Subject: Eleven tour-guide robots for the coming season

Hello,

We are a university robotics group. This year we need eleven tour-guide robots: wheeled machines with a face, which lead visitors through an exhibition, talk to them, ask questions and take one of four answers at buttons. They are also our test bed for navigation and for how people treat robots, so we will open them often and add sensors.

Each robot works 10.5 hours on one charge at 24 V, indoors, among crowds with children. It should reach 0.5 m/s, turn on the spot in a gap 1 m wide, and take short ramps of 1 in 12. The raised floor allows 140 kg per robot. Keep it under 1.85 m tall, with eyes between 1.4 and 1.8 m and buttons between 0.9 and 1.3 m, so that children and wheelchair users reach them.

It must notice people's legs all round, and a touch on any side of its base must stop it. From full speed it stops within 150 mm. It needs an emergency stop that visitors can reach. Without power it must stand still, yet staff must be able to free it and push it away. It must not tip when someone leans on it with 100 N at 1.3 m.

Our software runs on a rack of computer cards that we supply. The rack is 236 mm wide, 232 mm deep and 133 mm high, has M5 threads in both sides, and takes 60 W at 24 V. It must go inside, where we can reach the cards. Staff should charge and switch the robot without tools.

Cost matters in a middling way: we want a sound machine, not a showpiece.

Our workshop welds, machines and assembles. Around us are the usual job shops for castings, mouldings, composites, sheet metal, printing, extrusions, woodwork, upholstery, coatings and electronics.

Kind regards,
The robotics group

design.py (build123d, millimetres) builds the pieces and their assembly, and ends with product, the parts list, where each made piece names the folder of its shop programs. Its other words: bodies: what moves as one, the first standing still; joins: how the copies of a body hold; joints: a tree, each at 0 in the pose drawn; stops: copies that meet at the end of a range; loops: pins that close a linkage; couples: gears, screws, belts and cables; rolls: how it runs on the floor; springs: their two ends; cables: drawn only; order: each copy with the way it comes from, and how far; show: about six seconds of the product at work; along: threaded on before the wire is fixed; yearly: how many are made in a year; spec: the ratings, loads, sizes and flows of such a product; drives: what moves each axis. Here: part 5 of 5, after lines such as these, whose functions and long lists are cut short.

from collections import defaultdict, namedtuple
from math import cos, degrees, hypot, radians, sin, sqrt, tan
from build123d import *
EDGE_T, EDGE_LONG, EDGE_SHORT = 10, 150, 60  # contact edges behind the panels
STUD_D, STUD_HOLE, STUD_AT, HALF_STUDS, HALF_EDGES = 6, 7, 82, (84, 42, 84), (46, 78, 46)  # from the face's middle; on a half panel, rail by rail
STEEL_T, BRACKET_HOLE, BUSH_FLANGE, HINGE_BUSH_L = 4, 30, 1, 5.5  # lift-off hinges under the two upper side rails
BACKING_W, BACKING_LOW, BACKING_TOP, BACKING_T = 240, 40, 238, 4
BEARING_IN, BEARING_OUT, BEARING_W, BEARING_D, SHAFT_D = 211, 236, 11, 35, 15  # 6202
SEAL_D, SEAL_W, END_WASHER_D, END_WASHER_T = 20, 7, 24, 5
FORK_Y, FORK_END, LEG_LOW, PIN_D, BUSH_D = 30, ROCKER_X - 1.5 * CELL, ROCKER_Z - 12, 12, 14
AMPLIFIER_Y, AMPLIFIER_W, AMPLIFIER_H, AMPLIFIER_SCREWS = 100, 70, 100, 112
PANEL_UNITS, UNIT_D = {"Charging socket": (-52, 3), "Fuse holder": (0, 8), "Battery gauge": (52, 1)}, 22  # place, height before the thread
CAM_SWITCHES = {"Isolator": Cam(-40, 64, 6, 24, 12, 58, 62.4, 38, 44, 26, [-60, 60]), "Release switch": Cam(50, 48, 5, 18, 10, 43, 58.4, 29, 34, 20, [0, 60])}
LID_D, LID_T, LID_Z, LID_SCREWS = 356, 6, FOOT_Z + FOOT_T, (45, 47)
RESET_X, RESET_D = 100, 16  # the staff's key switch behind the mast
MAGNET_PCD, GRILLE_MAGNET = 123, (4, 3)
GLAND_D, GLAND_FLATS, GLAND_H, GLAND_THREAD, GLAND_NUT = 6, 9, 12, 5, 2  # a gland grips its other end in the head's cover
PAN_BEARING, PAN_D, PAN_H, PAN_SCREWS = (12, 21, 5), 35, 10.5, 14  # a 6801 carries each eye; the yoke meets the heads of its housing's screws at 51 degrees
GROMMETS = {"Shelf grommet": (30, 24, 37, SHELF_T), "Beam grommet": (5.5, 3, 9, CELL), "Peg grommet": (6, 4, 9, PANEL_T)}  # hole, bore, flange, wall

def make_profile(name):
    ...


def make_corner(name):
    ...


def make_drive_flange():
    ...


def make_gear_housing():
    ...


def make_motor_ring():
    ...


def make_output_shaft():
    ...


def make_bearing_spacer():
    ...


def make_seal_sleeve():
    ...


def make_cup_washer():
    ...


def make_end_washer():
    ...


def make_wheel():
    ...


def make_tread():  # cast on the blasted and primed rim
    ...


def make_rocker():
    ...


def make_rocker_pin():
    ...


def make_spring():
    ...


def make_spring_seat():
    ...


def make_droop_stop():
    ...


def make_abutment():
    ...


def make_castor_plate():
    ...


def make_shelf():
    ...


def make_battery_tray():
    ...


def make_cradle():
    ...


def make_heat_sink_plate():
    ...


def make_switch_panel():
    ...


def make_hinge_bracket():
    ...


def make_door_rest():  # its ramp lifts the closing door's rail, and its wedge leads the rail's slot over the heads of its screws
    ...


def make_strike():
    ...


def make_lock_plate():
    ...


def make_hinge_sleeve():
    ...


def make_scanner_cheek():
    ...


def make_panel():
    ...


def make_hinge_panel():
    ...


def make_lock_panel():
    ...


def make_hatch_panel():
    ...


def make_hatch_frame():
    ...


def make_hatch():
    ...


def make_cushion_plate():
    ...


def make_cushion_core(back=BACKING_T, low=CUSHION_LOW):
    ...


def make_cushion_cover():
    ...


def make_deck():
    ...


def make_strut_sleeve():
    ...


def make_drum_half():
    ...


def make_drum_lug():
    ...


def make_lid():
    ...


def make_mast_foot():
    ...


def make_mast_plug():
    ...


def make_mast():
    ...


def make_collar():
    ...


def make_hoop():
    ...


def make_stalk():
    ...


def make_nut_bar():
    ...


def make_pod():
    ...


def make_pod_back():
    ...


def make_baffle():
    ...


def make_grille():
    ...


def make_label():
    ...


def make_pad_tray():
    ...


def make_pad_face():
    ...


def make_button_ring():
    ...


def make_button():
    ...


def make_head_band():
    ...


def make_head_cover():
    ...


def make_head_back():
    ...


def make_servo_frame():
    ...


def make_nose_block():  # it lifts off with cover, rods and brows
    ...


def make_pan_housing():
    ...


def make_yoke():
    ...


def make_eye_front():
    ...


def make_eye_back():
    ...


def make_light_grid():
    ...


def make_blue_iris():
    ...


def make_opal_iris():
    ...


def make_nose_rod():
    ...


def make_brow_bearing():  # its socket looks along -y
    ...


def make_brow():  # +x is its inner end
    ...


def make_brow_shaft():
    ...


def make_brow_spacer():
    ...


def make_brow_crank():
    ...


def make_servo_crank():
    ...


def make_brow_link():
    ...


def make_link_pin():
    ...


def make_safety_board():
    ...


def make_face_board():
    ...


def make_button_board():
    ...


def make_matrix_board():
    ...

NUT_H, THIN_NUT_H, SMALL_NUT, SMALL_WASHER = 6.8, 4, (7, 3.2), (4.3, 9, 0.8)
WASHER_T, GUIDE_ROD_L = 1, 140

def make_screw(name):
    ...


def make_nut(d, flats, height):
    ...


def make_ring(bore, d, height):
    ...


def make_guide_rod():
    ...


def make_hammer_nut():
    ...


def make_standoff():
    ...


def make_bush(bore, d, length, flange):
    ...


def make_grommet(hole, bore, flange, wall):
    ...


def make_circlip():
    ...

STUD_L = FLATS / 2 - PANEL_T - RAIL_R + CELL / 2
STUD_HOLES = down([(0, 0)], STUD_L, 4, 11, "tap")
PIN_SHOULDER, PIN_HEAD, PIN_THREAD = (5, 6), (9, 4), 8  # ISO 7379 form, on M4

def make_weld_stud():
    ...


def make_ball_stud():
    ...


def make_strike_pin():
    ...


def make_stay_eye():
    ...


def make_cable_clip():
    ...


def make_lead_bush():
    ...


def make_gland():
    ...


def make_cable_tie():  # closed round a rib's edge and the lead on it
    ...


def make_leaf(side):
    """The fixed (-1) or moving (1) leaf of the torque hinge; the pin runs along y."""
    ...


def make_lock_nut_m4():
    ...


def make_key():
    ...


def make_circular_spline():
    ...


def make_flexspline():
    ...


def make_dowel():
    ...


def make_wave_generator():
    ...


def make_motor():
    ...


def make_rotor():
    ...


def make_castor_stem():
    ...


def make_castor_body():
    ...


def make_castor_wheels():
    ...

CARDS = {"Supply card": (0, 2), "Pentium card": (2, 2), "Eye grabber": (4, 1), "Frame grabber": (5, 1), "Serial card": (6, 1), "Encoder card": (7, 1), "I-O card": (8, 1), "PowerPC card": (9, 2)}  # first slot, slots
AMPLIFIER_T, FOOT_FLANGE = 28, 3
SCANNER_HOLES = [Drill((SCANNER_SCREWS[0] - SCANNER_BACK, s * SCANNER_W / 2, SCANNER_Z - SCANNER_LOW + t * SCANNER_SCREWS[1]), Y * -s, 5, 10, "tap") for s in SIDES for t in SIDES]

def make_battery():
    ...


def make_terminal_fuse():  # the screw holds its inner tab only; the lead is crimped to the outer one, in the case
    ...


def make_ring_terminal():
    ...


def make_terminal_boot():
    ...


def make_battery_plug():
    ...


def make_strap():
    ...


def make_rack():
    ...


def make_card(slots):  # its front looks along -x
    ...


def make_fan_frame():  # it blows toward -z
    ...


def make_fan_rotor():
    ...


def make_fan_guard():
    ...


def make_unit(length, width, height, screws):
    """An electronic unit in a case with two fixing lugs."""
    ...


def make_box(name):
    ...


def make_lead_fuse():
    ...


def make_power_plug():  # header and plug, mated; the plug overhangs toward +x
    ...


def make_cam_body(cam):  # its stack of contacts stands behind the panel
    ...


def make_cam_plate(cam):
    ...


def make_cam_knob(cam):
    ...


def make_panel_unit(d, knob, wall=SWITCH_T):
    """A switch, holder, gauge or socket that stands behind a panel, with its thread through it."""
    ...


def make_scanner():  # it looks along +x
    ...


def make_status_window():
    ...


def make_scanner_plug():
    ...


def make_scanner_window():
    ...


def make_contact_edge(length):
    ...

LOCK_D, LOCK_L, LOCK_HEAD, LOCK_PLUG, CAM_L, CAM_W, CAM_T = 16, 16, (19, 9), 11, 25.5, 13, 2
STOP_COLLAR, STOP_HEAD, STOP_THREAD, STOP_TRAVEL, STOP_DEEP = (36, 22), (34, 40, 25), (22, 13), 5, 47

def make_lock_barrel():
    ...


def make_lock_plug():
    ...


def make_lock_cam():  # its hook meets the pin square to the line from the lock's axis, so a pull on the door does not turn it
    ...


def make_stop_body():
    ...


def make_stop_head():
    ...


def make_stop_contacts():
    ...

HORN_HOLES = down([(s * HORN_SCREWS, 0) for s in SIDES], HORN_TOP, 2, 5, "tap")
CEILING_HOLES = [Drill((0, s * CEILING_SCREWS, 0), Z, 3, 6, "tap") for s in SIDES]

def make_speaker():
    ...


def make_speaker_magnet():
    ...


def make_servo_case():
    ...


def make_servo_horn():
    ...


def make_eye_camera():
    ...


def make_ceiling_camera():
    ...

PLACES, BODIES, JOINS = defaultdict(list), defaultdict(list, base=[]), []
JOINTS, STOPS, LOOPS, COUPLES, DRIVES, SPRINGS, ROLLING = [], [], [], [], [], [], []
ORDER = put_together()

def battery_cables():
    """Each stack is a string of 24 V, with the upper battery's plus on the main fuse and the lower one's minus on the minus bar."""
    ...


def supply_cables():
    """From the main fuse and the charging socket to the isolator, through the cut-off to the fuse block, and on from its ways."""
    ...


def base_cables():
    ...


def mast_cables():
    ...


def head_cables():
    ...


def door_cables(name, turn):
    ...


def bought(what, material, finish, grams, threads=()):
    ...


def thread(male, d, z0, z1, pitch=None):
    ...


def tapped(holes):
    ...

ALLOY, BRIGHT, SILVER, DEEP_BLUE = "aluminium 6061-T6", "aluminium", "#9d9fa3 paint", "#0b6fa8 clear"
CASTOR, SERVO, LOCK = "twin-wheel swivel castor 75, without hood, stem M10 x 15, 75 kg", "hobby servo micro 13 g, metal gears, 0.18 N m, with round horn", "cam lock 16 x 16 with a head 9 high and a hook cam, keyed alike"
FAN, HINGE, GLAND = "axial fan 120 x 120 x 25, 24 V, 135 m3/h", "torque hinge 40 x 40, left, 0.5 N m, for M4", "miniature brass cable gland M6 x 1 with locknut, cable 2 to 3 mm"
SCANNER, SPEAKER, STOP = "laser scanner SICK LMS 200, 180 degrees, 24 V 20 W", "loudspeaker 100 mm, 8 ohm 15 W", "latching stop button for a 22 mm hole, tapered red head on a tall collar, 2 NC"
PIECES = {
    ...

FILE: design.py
    "Scanner": bought(SCANNER, "aluminium die-cast", "#1c74b4 paint", 3880, tapped(SCANNER_HOLES)),
    "Scanner plug": bought(SCANNER, "pa6", "black plastic", 60),
    "Fan frame": bought(FAN, "pbt, glass-filled", "black plastic", 102),
    "Fan rotor": bought(FAN, "pbt, glass-filled", "dark grey plastic", 70),
    "Fan guard": bought("wire finger guard for a fan of 120, holes 105 apart", "steel", "nickel", 40),
    "Cable clip": bought("nylon P-clip 13 mm, 12 wide, M5, black", "pa6", "black plastic", 1.4),
    "Lead bush": bought("rubber cable bush for a 5 mm hole, bore 3, 7 long", "rubber", "black rubber", 0.2),
    "Stay eye": bought("crimped eye M5 for polyester cord of 3 mm", "stainless steel", "stainless steel", 3),
    "Weld stud": bought(f"tapped weld stud ISO 13918 IT, {STUD_D} x {STUD_L:g}, M4, AlMg3", "aluminium", BRIGHT, 1.9, tapped(STUD_HOLES)),
    "Ball stud": bought("ball stud M4 x 4 for a grommet of bore 4", "steel", "zinc steel", 1.6, [thread(True, 4, 0, -BACKING_T)]),
    "Strike pin": bought("shoulder screw 5 x 6, M4, 12.9", "steel", "blackened steel", 3.4, [thread(True, 4, 0, -PIN_THREAD)]),
    "Large washer": bought("large or penny washer ISO7093 M4, 12 x 1", "steel", "zinc steel", 0.8),
    "Scanner window": bought(SCANNER, "polycarbonate", "black plastic", 500),
    "Status window": bought(SCANNER, "polycarbonate", "black plastic", 2),
    "Long contact edge": bought("pressure-sensitive rubber contact edge 10 x 16 with T foot, 150 long", "rubber EPDM", "black rubber", 28),
    "Short contact edge": bought("pressure-sensitive rubber contact edge 10 x 16 with T foot, 60 long", "rubber EPDM", "black rubber", 12),
    "Lock barrel": bought(LOCK, "zinc die-cast", "black paint", 20, [thread(True, LOCK_D, 0, -LOCK_L, 1)]),
    "Lock plug": bought(LOCK, "zinc die-cast", "black paint", 14),
    "Lock cam": bought(LOCK, "steel", "zinc steel", 6.5),
    "Lock nut": bought(LOCK, "steel", "zinc steel", 2.2, [thread(False, LOCK_D, 0, 2.5, 1)]),
    "Stop button body": bought(STOP, "pa6", "black plastic", 20, [thread(True, STOP_THREAD[0], 0, -STOP_THREAD[1], 1.5)]),
    "Stop button head": bought(STOP, "pa6", "red plastic", 18),
    "Stop button nut": bought(STOP, "pa6", "grey plastic", 4, [thread(False, STOP_THREAD[0], 0, 6, 1.5)]),
    "Stop button contacts": bought(STOP, "pa6", "grey plastic", 28),
    "Speaker": bought(SPEAKER, "steel", "#25262a paint", 130),
    "Speaker magnet": bought(SPEAKER, "ferrite in plated steel", "brass", 330),
    "Servo": bought(SERVO, "pa6, glass-filled", "black plastic", 12.7),
    "Servo horn": bought(SERVO, "aluminium", BRIGHT, 2.2, tapped(HORN_HOLES)),
    "Eye camera": bought("colour board camera 5 V 1 W with M12 lens", "FR4", "black plastic", 14),
    "Ceiling camera": bought("greyscale bullet camera 12 V 1.5 W", "aluminium", "#77797d paint", 90, tapped(CEILING_HOLES)),
}


def copies(name, piece):
    return [at * piece for at in PLACES[name]]


if __name__ == "__main__":
    assembly = Compound(children=[
        *copies("Drive beam", make_profile("Drive beam")),  # Drive beam
        *copies("Castor beam", make_profile("Castor beam")),  # Castor beam
        *copies("Abutment", make_abutment()),  # Abutment
        *copies("Fork beam", make_profile("Fork beam")),  # Fork beam
        *copies("Fork leg", make_profile("Fork leg")),  # Fork leg
        *copies("Shelf post", make_profile("Shelf post")),  # Shelf post
        *copies("Hammer nut", make_hammer_nut()),  # Hammer nut
        *copies("Castor plate", make_castor_plate()),  # Castor plate
        *copies("Castor stem", make_castor_stem()),  # Castor stem
        *copies("Castor body", make_castor_body()),  # Castor body

        *copies("Castor wheels", make_castor_wheels()),  # Castor wheels
        *copies("Guide rod", make_guide_rod()),  # Guide rod
        *copies("Nut M8", make_nut(8, 13, NUT_H)),  # Nut M8
        *copies("Spring seat", make_spring_seat()),  # Spring seat
        *copies("Spring", make_spring()),  # Spring
        *copies("Rocker", make_rocker()),  # Rocker
        *copies("Rocker bush", make_bush(PIN_D, BUSH_D, 9, 20)),  # Rocker bush
        *copies("Rocker pin", make_rocker_pin()),  # Rocker pin
        *copies("Droop stop", make_droop_stop()),  # Droop stop
        *copies("Thin nut M8", make_nut(8, 13, THIN_NUT_H)),  # Thin nut M8
        *copies("Gear housing", make_gear_housing()),  # Gear housing
        *copies("Wheel bearing inner ring", make_ring(SHAFT_D, 21.4, BEARING_W)),  # Wheel bearing inner ring
        *copies("Wheel bearing outer ring", make_ring(21.5, BEARING_D, BEARING_W)),  # Wheel bearing outer ring
        *copies("Output shaft", make_output_shaft()),  # Output shaft
        *copies("Bearing spacer", make_bearing_spacer()),  # Bearing spacer
        *copies("Shaft seal", make_ring(SEAL_D, BEARING_D, SEAL_W)),  # Shaft seal
        *copies("Seal sleeve", make_seal_sleeve()),  # Seal sleeve
        *copies("Key", make_key()),  # Key
        *copies("Dowel", make_dowel()),  # Dowel
        *copies("Flexspline", make_flexspline()),  # Flexspline
        *copies("Cup washer", make_cup_washer()),  # Cup washer
        *copies("Circular spline", make_circular_spline()),  # Circular spline
        *copies("Motor", make_motor()),  # Motor
        *copies("Motor rotor", make_rotor()),  # Motor rotor
        *copies("Wave generator", make_wave_generator()),  # Wave generator
        *copies("Large washer", make_ring(4.3, 12, WASHER_T)),  # Large washer
        *copies("Motor ring", make_motor_ring()),  # Motor ring
        *copies("Drive flange", make_drive_flange()),  # Drive flange
        *copies("Wheel", make_wheel()),  # Wheel
        *copies("Tread", make_tread()),  # Tread
        *copies("End washer", make_end_washer()),  # End washer
        *copies("Upright", make_profile("Upright")),  # Upright
        *copies("Cross beam", make_profile("Cross beam")),  # Cross beam
        *copies("Shelf", make_shelf()),  # Shelf
        *copies("Shelf grommet", make_grommet(*GROMMETS["Shelf grommet"])),  # Shelf grommet
        *copies("Tower post", make_profile("Tower post")),  # Tower post
        *copies("Deck bearer", make_profile("Deck bearer")),  # Deck bearer
        *copies("Deck stub", make_profile("Deck stub")),  # Deck stub
        *copies("Deck tie", make_profile("Deck tie")),  # Deck tie
        *copies("Battery hanger", make_profile("Battery hanger")),  # Battery hanger
        *copies("Battery tray", make_battery_tray()),  # Battery tray
        *copies("Cradle", make_cradle()),  # Cradle
        *copies("Strike", make_strike()),  # Strike
        *copies("Hinge bracket", make_hinge_bracket()),  # Hinge bracket
        *copies("Hinge bush", make_bush(8, 10, HINGE_BUSH_L, 15)),  # Hinge bush
        *copies("Hinge sleeve", make_hinge_sleeve()),  # Hinge sleeve
        *copies("Circlip", make_circlip()),  # Circlip
        *copies("Door rest", make_door_rest()),  # Door rest
        *copies("Strike pin", make_strike_pin()),  # Strike pin
        *copies("Stay eye", make_stay_eye()),  # Stay eye
        *copies("Card rack", make_rack()),  # Card rack
        *copies("Supply card", make_card(CARDS["Supply card"][1])),  # Supply card
        *copies("Pentium card", make_card(CARDS["Pentium card"][1])),  # Pentium card
        *copies("Eye grabber", make_card(CARDS["Eye grabber"][1])),  # Eye grabber
        *copies("Frame grabber", make_card(CARDS["Frame grabber"][1])),  # Frame grabber
        *copies("Serial card", make_card(CARDS["Serial card"][1])),  # Serial card
        *copies("Encoder card", make_card(CARDS["Encoder card"][1])),  # Encoder card
        *copies("I-O card", make_card(CARDS["I-O card"][1])),  # I-O card
        *copies("PowerPC card", make_card(CARDS["PowerPC card"][1])),  # PowerPC card
        *copies("Fan frame", make_fan_frame()),  # Fan frame
        *copies("Fan rotor", make_fan_rotor()),  # Fan rotor
        *copies("Fan guard", make_fan_guard()),  # Fan guard
        *copies("Lock nut M4", make_lock_nut_m4()),  # Lock nut M4
        *copies("Heat sink plate", make_heat_sink_plate()),  # Heat sink plate
        *copies("Amplifier", make_unit(AMPLIFIER_H, AMPLIFIER_W, AMPLIFIER_T, AMPLIFIER_SCREWS)),  # Amplifier
        *copies("Standoff", make_standoff()),  # Standoff
        *copies("Safety board", make_safety_board()),  # Safety board
        *copies("Power plug", make_power_plug()),  # Power plug
        *copies("Fuse block", make_box("Fuse block")),  # Fuse block
        *copies("Converter 5 V", make_box("Converter 5 V")),  # Converter 5 V
        *copies("Network hub", make_box("Network hub")),  # Network hub
        *copies("Radio", make_box("Radio")),  # Radio
        *copies("Converter 12 V", make_box("Converter 12 V")),  # Converter 12 V
        *copies("Cut-off", make_box("Cut-off")),  # Cut-off
        *copies("Audio amplifier", make_box("Audio amplifier")),  # Audio amplifier
        *copies("Minus bar", make_box("Minus bar")),  # Minus bar
        *copies("Lead fuse", make_lead_fuse()),  # Lead fuse
        *copies("Switch panel", make_switch_panel()),  # Switch panel
        *copies("Charging socket", make_panel_unit(UNIT_D, PANEL_UNITS["Charging socket"][1])),  # Charging socket
        *copies("Fuse holder", make_panel_unit(UNIT_D, PANEL_UNITS["Fuse holder"][1])),  # Fuse holder
        *copies("Battery gauge", make_panel_unit(UNIT_D, PANEL_UNITS["Battery gauge"][1])),  # Battery gauge
        *copies("Panel nut M22", make_nut(UNIT_D, 26, 3)),  # Panel nut M22
        *copies("Panel nut M16", make_nut(RESET_D, 19, 3)),  # Panel nut M16
        *copies("Isolator", make_cam_body(CAM_SWITCHES["Isolator"])),  # Isolator
        *copies("Isolator plate", make_cam_plate(CAM_SWITCHES["Isolator"])),  # Isolator plate
        *copies("Isolator knob", make_cam_knob(CAM_SWITCHES["Isolator"])),  # Isolator knob
        *copies("Release switch", make_cam_body(CAM_SWITCHES["Release switch"])),  # Release switch
        *copies("Release switch plate", make_cam_plate(CAM_SWITCHES["Release switch"])),  # Release switch plate
        *copies("Release switch knob", make_cam_knob(CAM_SWITCHES["Release switch"])),  # Release switch knob
        *copies("Battery", make_battery()),  # Battery
        *copies("Strap", make_strap()),  # Strap
        *copies("Terminal fuse", make_terminal_fuse()),  # Terminal fuse
        *copies("Ring terminal", make_ring_terminal()),  # Ring terminal
        *copies("Terminal boot", make_terminal_boot()),  # Terminal boot
        *copies("Pack plug", make_battery_plug()),  # Pack plug
        *copies("Deck", make_deck()),  # Deck
        *copies("Nylon washer", make_ring(5.3, 10, WASHER_T)),  # Nylon washer
        *copies("Strut sleeve", make_strut_sleeve()),  # Strut sleeve
        *copies("Scanner stub", make_profile("Scanner stub")),  # Scanner stub
        *copies("Scanner cheek", make_scanner_cheek()),  # Scanner cheek
        *copies("Cable clip", make_cable_clip()),  # Cable clip
        *copies("Top beam", make_profile("Top beam")),  # Top beam
        *copies("Beam grommet", make_grommet(*GROMMETS["Beam grommet"])),  # Beam grommet
        *copies("Mast foot", make_mast_foot()),  # Mast foot
        *copies("Mast plug", make_mast_plug()),  # Mast plug
        *copies("Knee", make_corner("Knee")),  # Knee
        *copies("Strut", make_profile("Strut")),  # Strut
        *copies("Lid", make_lid()),  # Lid
        *copies("Drum lug", make_drum_lug()),  # Drum lug
        *copies("Stop button body", make_stop_body()),  # Stop button body
        *copies("Stop button head", make_stop_head()),  # Stop button head
        *copies("Stop button nut", make_ring(STOP_THREAD[0], 29, 6)),  # Stop button nut
        *copies("Stop button contacts", make_stop_contacts()),  # Stop button contacts
        *copies("Reset switch", make_panel_unit(RESET_D, 1, LID_T)),  # Reset switch
        *copies("Scanner", make_scanner()),  # Scanner
        *copies("Scanner window", make_scanner_window()),  # Scanner window
        *copies("Status window", make_status_window()),  # Status window
        *copies("Scanner plug", make_scanner_plug()),  # Scanner plug
        *copies("Mast", make_mast()),  # Mast
        *copies("Collar", make_collar()),  # Collar
        *copies("Hoop", make_hoop()),  # Hoop
        *copies("Stalk", make_stalk()),  # Stalk
        *copies("Drum half", make_drum_half()),  # Drum half
        *copies("Label card", make_label()),  # Label card
        *copies("Pod", make_pod()),  # Pod
        *copies("Nylon washer M4", make_ring(*SMALL_WASHER)),  # Nylon washer M4
        *copies("Lead bush", make_lead_bush()),  # Lead bush
        *copies("Baffle", make_baffle()),  # Baffle
        *copies("Speaker", make_speaker()),  # Speaker
        *copies("Speaker magnet", make_speaker_magnet()),  # Speaker magnet
        *copies("Magnet", make_ring(0, *GRILLE_MAGNET)),  # Magnet
        *copies("Grille", make_grille()),  # Grille
        *copies("Pod back", make_pod_back()),  # Pod back
        *copies("Nut bar", make_nut_bar()),  # Nut bar
        *copies("Pad tray", make_pad_tray()),  # Pad tray
        *copies("Pad face", make_pad_face()),  # Pad face
        *copies("Button ring", make_button_ring()),  # Button ring
        *copies("Button", make_button()),  # Button
        *copies("Button board", make_button_board()),  # Button board
        *copies("Head band", make_head_band()),  # Head band
        *copies("Servo frame", make_servo_frame()),  # Servo frame
        *copies("Servo", make_servo_case()),  # Servo
        *copies("Servo horn", make_servo_horn()),  # Servo horn
        *copies("Face board", make_face_board()),  # Face board
        *copies("Servo crank", make_servo_crank()),  # Servo crank
        *copies("Brow link", make_brow_link()),  # Brow link
        *copies("Link pin", make_link_pin()),  # Link pin
        *copies("Nose block", make_nose_block()),  # Nose block
        *copies("Head cover", make_head_cover()),  # Head cover
        *copies("Head gland", make_gland()),  # Head gland
        *copies("Gland nut", make_nut(GLAND_D, GLAND_FLATS, GLAND_NUT)),  # Gland nut
        *copies("Ceiling camera", make_ceiling_camera()),  # Ceiling camera
        *copies("Pan housing", make_pan_housing()),  # Pan housing
        *copies("Pan bearing inner ring", make_ring(PAN_BEARING[0], 14.9, PAN_BEARING[2])),  # Pan bearing inner ring
        *copies("Pan bearing outer ring", make_ring(15, *PAN_BEARING[1:])),  # Pan bearing outer ring
        *copies("Nut M3", make_nut(3, 5.5, 2.4)),  # Nut M3
        *copies("Yoke", make_yoke()),  # Yoke
        *copies("Eye front", make_eye_front()),  # Eye front
        *copies("Eye bearing inner ring", make_ring(3, 4.3, 3)),  # Eye bearing inner ring
        *copies("Eye bearing outer ring", make_ring(4.4, 7, 3)),  # Eye bearing outer ring
        *copies("Eye camera", make_eye_camera()),  # Eye camera
        *copies("Blue iris", make_blue_iris()),  # Blue iris
        *copies("Cable tie", make_cable_tie()),  # Cable tie
        *copies("Eye back", make_eye_back()),  # Eye back
        *copies("Thin nut M3", make_nut(3, 5.5, 1.5)),  # Thin nut M3
        *copies("Matrix board", make_matrix_board()),  # Matrix board
        *copies("Light grid", make_light_grid()),  # Light grid
        *copies("Opal iris", make_opal_iris()),  # Opal iris
        *copies("Nose rod", make_nose_rod()),  # Nose rod
        *copies("Brow bearing", make_brow_bearing()),  # Brow bearing
        *copies("Brow", make_brow()),  # Brow
        *copies("Brow shaft", make_brow_shaft()),  # Brow shaft
        *copies("Brow spacer", make_brow_spacer()),  # Brow spacer
        *copies("Brow crank", make_brow_crank()),  # Brow crank
        *copies("Head back", make_head_back()),  # Head back
        *copies("Door half rail", make_profile("Door half rail")),  # Door half rail
        *copies("Short contact edge", make_contact_edge(EDGE_SHORT)),  # Short contact edge
        *copies("Door post left", make_corner("Door post left")),  # Door post left
        *copies("Door rail", make_profile("Door rail")),  # Door rail
        *copies("Long contact edge", make_contact_edge(EDGE_LONG)),  # Long contact edge
        *copies("Door post right", make_corner("Door post right")),  # Door post right
        *copies("Hinge panel", make_hinge_panel()),  # Hinge panel
        *copies("Panel", make_panel()),  # Panel
        *copies("Cushion plate", make_cushion_plate()),  # Cushion plate
        *copies("Cushion core", make_cushion_core()),  # Cushion core
        *copies("Cushion cover", make_cushion_cover()),  # Cushion cover
        *copies("Lock panel", make_lock_panel()),  # Lock panel
        *copies("Hatch panel", make_hatch_panel()),  # Hatch panel
        *copies("Hatch frame", make_hatch_frame()),  # Hatch frame
        *copies("Hatch", make_hatch()),  # Hatch
        *copies("Fixed leaf", make_leaf(-1)),  # Fixed leaf
        *copies("Moving leaf", make_leaf(1)),  # Moving leaf
        *copies("Weld stud", make_weld_stud()),  # Weld stud
        *copies("Peg grommet", make_grommet(*GROMMETS["Peg grommet"])),  # Peg grommet
        *copies("Ball stud", make_ball_stud()),  # Ball stud
        *copies("Lock plate", make_lock_plate()),  # Lock plate
        *copies("Lock barrel", make_lock_barrel()),  # Lock barrel
        *copies("Lock plug", make_lock_plug()),  # Lock plug
        *copies("Lock nut", make_nut(LOCK_D, 19, 2.5)),  # Lock nut
        *copies("Lock cam", make_lock_cam()),  # Lock cam
        *copies("Cap screw M5x45", make_screw("Cap screw M5x45")),  # Cap screw M5x45
        *copies("Washer screw M5x35", make_screw("Washer screw M5x35")),  # Washer screw M5x35
        *copies("Washer screw M5x70", make_screw("Washer screw M5x70")),  # Washer screw M5x70
        *copies("Washer screw M5x18", make_screw("Washer screw M5x18")),  # Washer screw M5x18
        *copies("Washer screw M5x30", make_screw("Washer screw M5x30")),  # Washer screw M5x30
        *copies("Cap screw M3x12", make_screw("Cap screw M3x12")),  # Cap screw M3x12
        *copies("Button screw M4x8", make_screw("Button screw M4x8")),  # Button screw M4x8
        *copies("Set screw M3x5", make_screw("Set screw M3x5")),  # Set screw M3x5
        *copies("Cap screw M3x30", make_screw("Cap screw M3x30")),  # Cap screw M3x30
        *copies("Cap screw M5x25", make_screw("Cap screw M5x25")),  # Cap screw M5x25
        *copies("Sunk screw M6x16", make_screw("Sunk screw M6x16")),  # Sunk screw M6x16
        *copies("Button screw M5x10", make_screw("Button screw M5x10")),  # Button screw M5x10
        *copies("Washer screw M5x40", make_screw("Washer screw M5x40")),  # Washer screw M5x40
        *copies("Washer screw M5x55", make_screw("Washer screw M5x55")),  # Washer screw M5x55
        *copies("Button screw M5x20", make_screw("Button screw M5x20")),  # Button screw M5x20
        *copies("Washer screw M5x10", make_screw("Washer screw M5x10")),  # Washer screw M5x10
        *copies("Washer screw M4x10", make_screw("Washer screw M4x10")),  # Washer screw M4x10
        *copies("Button screw M5x40", make_screw("Button screw M5x40")),  # Button screw M5x40
        *copies("Washer screw M5x8", make_screw("Washer screw M5x8")),  # Washer screw M5x8
        *copies("Pan screw M2.5x8", make_screw("Pan screw M2.5x8")),  # Pan screw M2.5x8
        *copies("Button screw M4x10", make_screw("Button screw M4x10")),  # Button screw M4x10
        *copies("Button screw M4x12", make_screw("Button screw M4x12")),  # Button screw M4x12
        *copies("Cap screw M4x8", make_screw("Cap screw M4x8")),  # Cap screw M4x8
        *copies("Pan screw M3x6", make_screw("Pan screw M3x6")),  # Pan screw M3x6
        *copies("Button screw M4x16", make_screw("Button screw M4x16")),  # Button screw M4x16
        *copies("Sunk screw M4x14", make_screw("Sunk screw M4x14")),  # Sunk screw M4x14
        *copies("Button screw M5x14", make_screw("Button screw M5x14")),  # Button screw M5x14
        *copies("Sunk screw M5x16", make_screw("Sunk screw M5x16")),  # Sunk screw M5x16
        *copies("Button screw M5x8", make_screw("Button screw M5x8")),  # Button screw M5x8
        *copies("Cap screw M4x18", make_screw("Cap screw M4x18")),  # Cap screw M4x18
        *copies("Cap screw M5x12", make_screw("Cap screw M5x12")),  # Cap screw M5x12
        *copies("Set screw M5x8", make_screw("Set screw M5x8")),  # Set screw M5x8
        *copies("Set screw M5x10", make_screw("Set screw M5x10")),  # Set screw M5x10
        *copies("Button screw M4x30", make_screw("Button screw M4x30")),  # Button screw M4x30
        *copies("Tapping screw 2.9x9.5", make_screw("Tapping screw 2.9x9.5")),  # Tapping screw 2.9x9.5
        *copies("Pan screw M3x8", make_screw("Pan screw M3x8")),  # Pan screw M3x8
        *copies("Button screw M3x8", make_screw("Button screw M3x8")),  # Button screw M3x8
        *copies("Tapping screw 2x8", make_screw("Tapping screw 2x8")),  # Tapping screw 2x8
        *copies("Tapping screw 2.2x6.5", make_screw("Tapping screw 2.2x6.5")),  # Tapping screw 2.2x6.5
        *copies("Pan screw M2x8", make_screw("Pan screw M2x8")),  # Pan screw M2x8
        *copies("Pan screw M3x30", make_screw("Pan screw M3x30")),  # Pan screw M3x30
        *copies("Pan screw M2x6", make_screw("Pan screw M2x6")),  # Pan screw M2x6
        *copies("Set screw M2x4", make_screw("Set screw M2x4")),  # Set screw M2x4
        *copies("Button screw M3x6", make_screw("Button screw M3x6")),  # Button screw M3x6
        *copies("Button screw M4x6", make_screw("Button screw M4x6")),  # Button screw M4x6
        *copies("Washer screw M5x14", make_screw("Washer screw M5x14")),  # Washer screw M5x14
        *copies("Cap screw M5x20", make_screw("Cap screw M5x20")),  # Cap screw M5x20
        *copies("Button screw M6x8", make_screw("Button screw M6x8")),  # Button screw M6x8
        *copies("Cap screw M3x8", make_screw("Cap screw M3x8")),  # Cap screw M3x8
        *copies("Cap screw M3x16", make_screw("Cap screw M3x16")),  # Cap screw M3x16
        *copies("Tapping screw 2.2x9.5", make_screw("Tapping screw 2.2x9.5")),  # Tapping screw 2.2x9.5
    ])

product = {
    "name": "Tour-guide robot",
    "yearly": 11,
    "pieces": PIECES,
    "bodies": dict(BODIES),
    "joins": JOINS,
    "joints": JOINTS,
    "stops": STOPS,
    "loops": LOOPS,
    "couples": COUPLES,
    "springs": SPRINGS,
    "drives": DRIVES,
    "rolls": {"along": [-1, 0, 0], "wheels": ROLLING},
    # 24 V, 78 Ah: two strings of two batteries. Each has a 40 A fuse in its plus lead, booted posts and a keyed plug. The strings go through the 30 A main fuse to the isolator, two poles side by side,
    #   which gives them to the cut-off and the fuse block (run), to nothing (off) or to the charging socket alone (charge); so the charger never feeds the robot. Their minus meets on the minus bar.
    #   Isolator, charging socket, main fuse, gauge and wheel release stand behind the hatch, which opens by hand.
    #   The block feeds both amplifiers (6 A, 12 A peak each), the rack (2.5 A), its fan (0.16 A), both scanners (0.8 A each), the safety board (0.3 A) and through it the gauge, the audio amplifier
    #   (1.5 A at full volume) and both converters. Only the main circuit, the fan and the servos have single cores; other cables hold both poles.
    #   Standing takes 5 A. Speech and a mean of 0.25 km an hour among visitors bring that to 5.7 A: 60 of the 72 Ah that the batteries give at this rate, in 10.5 hours.
    #   Safety board and I/O card read the voltage: at 23.2 V the robot ends its tour, sounds its buzzer and shuts its computers down, and at 22.5 V the cut-off drops all loads.
    #   The fan draws air from below through the rack; it leaves past the scanners, under the drum and through its notches.
    # 12 V, 3 A converter: hub and radio. 5 V, 6 A converter: up the mast to the face board, which has a 1 A fuse for each of its five plugs (servos of 0.8 A at stall, LED matrix, eye camera),
    #   and through a 1 A fuse at the converter up a stalk to the button board (0.15 A).
    # Wheel motors (5 A, 10 A peak): each amplifier's phases pass three 16 A relays of the safety board and three poles of the release switch; the I/O card sets the amplifiers. When the relays drop,
    #   the amplifiers lose their enable and each motor brakes through a star of three wirewound 1.5 ohm on the board: 21 N m a wheel, 85 mm from full speed. Half a second later a further relay
    #   falls and shorts the phases, so that the robot creeps only 6 mm/s on a ramp of 1 in 12. The brake needs no power, and has no plug or contact outside the board that the drive doesn't need too.
    #   The release switch frees the wheels without power. There is no friction brake.
    # Hall sensors: to their amplifier. Encoders: to the encoder card, and on to the safety board. Scanners: RS-422 to the serial card. Ceiling camera: power and video from the frame grabber.
    # Stop button: its two contacts lie in both poles of a self-holding relay that feeds the motor relays' coils, with the release switch's seventh pole in series. Letting the button out
    #   starts nothing: the staff's reset key on the lid picks that relay up again, and the I/O card and the board's controller both read the coils' two ends.
    # Contact edges: one unbranched chain a door, ending in 8.2 kilohm, over its hinge to the safety board. Two transistors in series hold the relays: one for the controller, which watches the edges,
    #   the speed and the I/O card's watchdog, and one for a comparator on the edges, which the I/O card and the charging socket's pilot contact can also drop.
    #   After a touch the robot backs off: a step from the I/O card hides one door's chain from the comparator for 2 seconds, timed by a capacitor, and the controller then lets both wheels
    #   turn only away from that door, at 0.1 m/s. The other door's chain and the stop button still act.
    # Pentium card: RS-232 to the transceivers on the face board and the button board, sound to the audio amplifier and its two loudspeakers. Eye grabber: the eye camera's video, by coax.
    # Face board: the pan and brow servos directly, and one lead of fine-stranded robot cable to each eye for its camera or matrix. A gland and a tie grip it at the two ends of its free turn;
    #   it ends in a keyed, latching plug, where the tilt servo's wires branch off.
    # The last cord of each door is its stay, of polyester, 335 long.
    "cables": battery_cables() + supply_cables() + base_cables() + mast_cables() + head_cables() + door_cables("front door", 0) + door_cables("rear door", 180),
    "order": ORDER,
    "show": [
        {"move": {"roll": 400}, "seconds": 1.5},
        {"move": {"left pan": 35, "right pan": 35, "brows": -17}, "seconds": 0.8},
        {"move": {"left pan": -35, "right pan": -35, "left tilt": 20, "right tilt": 20}, "seconds": 1},
        {"move": {"left pan": 0, "right pan": 0, "left tilt": -30, "right tilt": -30, "brows": -37}, "seconds": 0.8},
        {"move": {"left tilt": 0, "right tilt": 0, "brows": 0}, "seconds": 0.6},
        {"move": {"roll": 800}, "seconds": 1.5},
    ],
    "spec": {"grams": 115000, "volts": 24, "run_hours": 10.5},
}
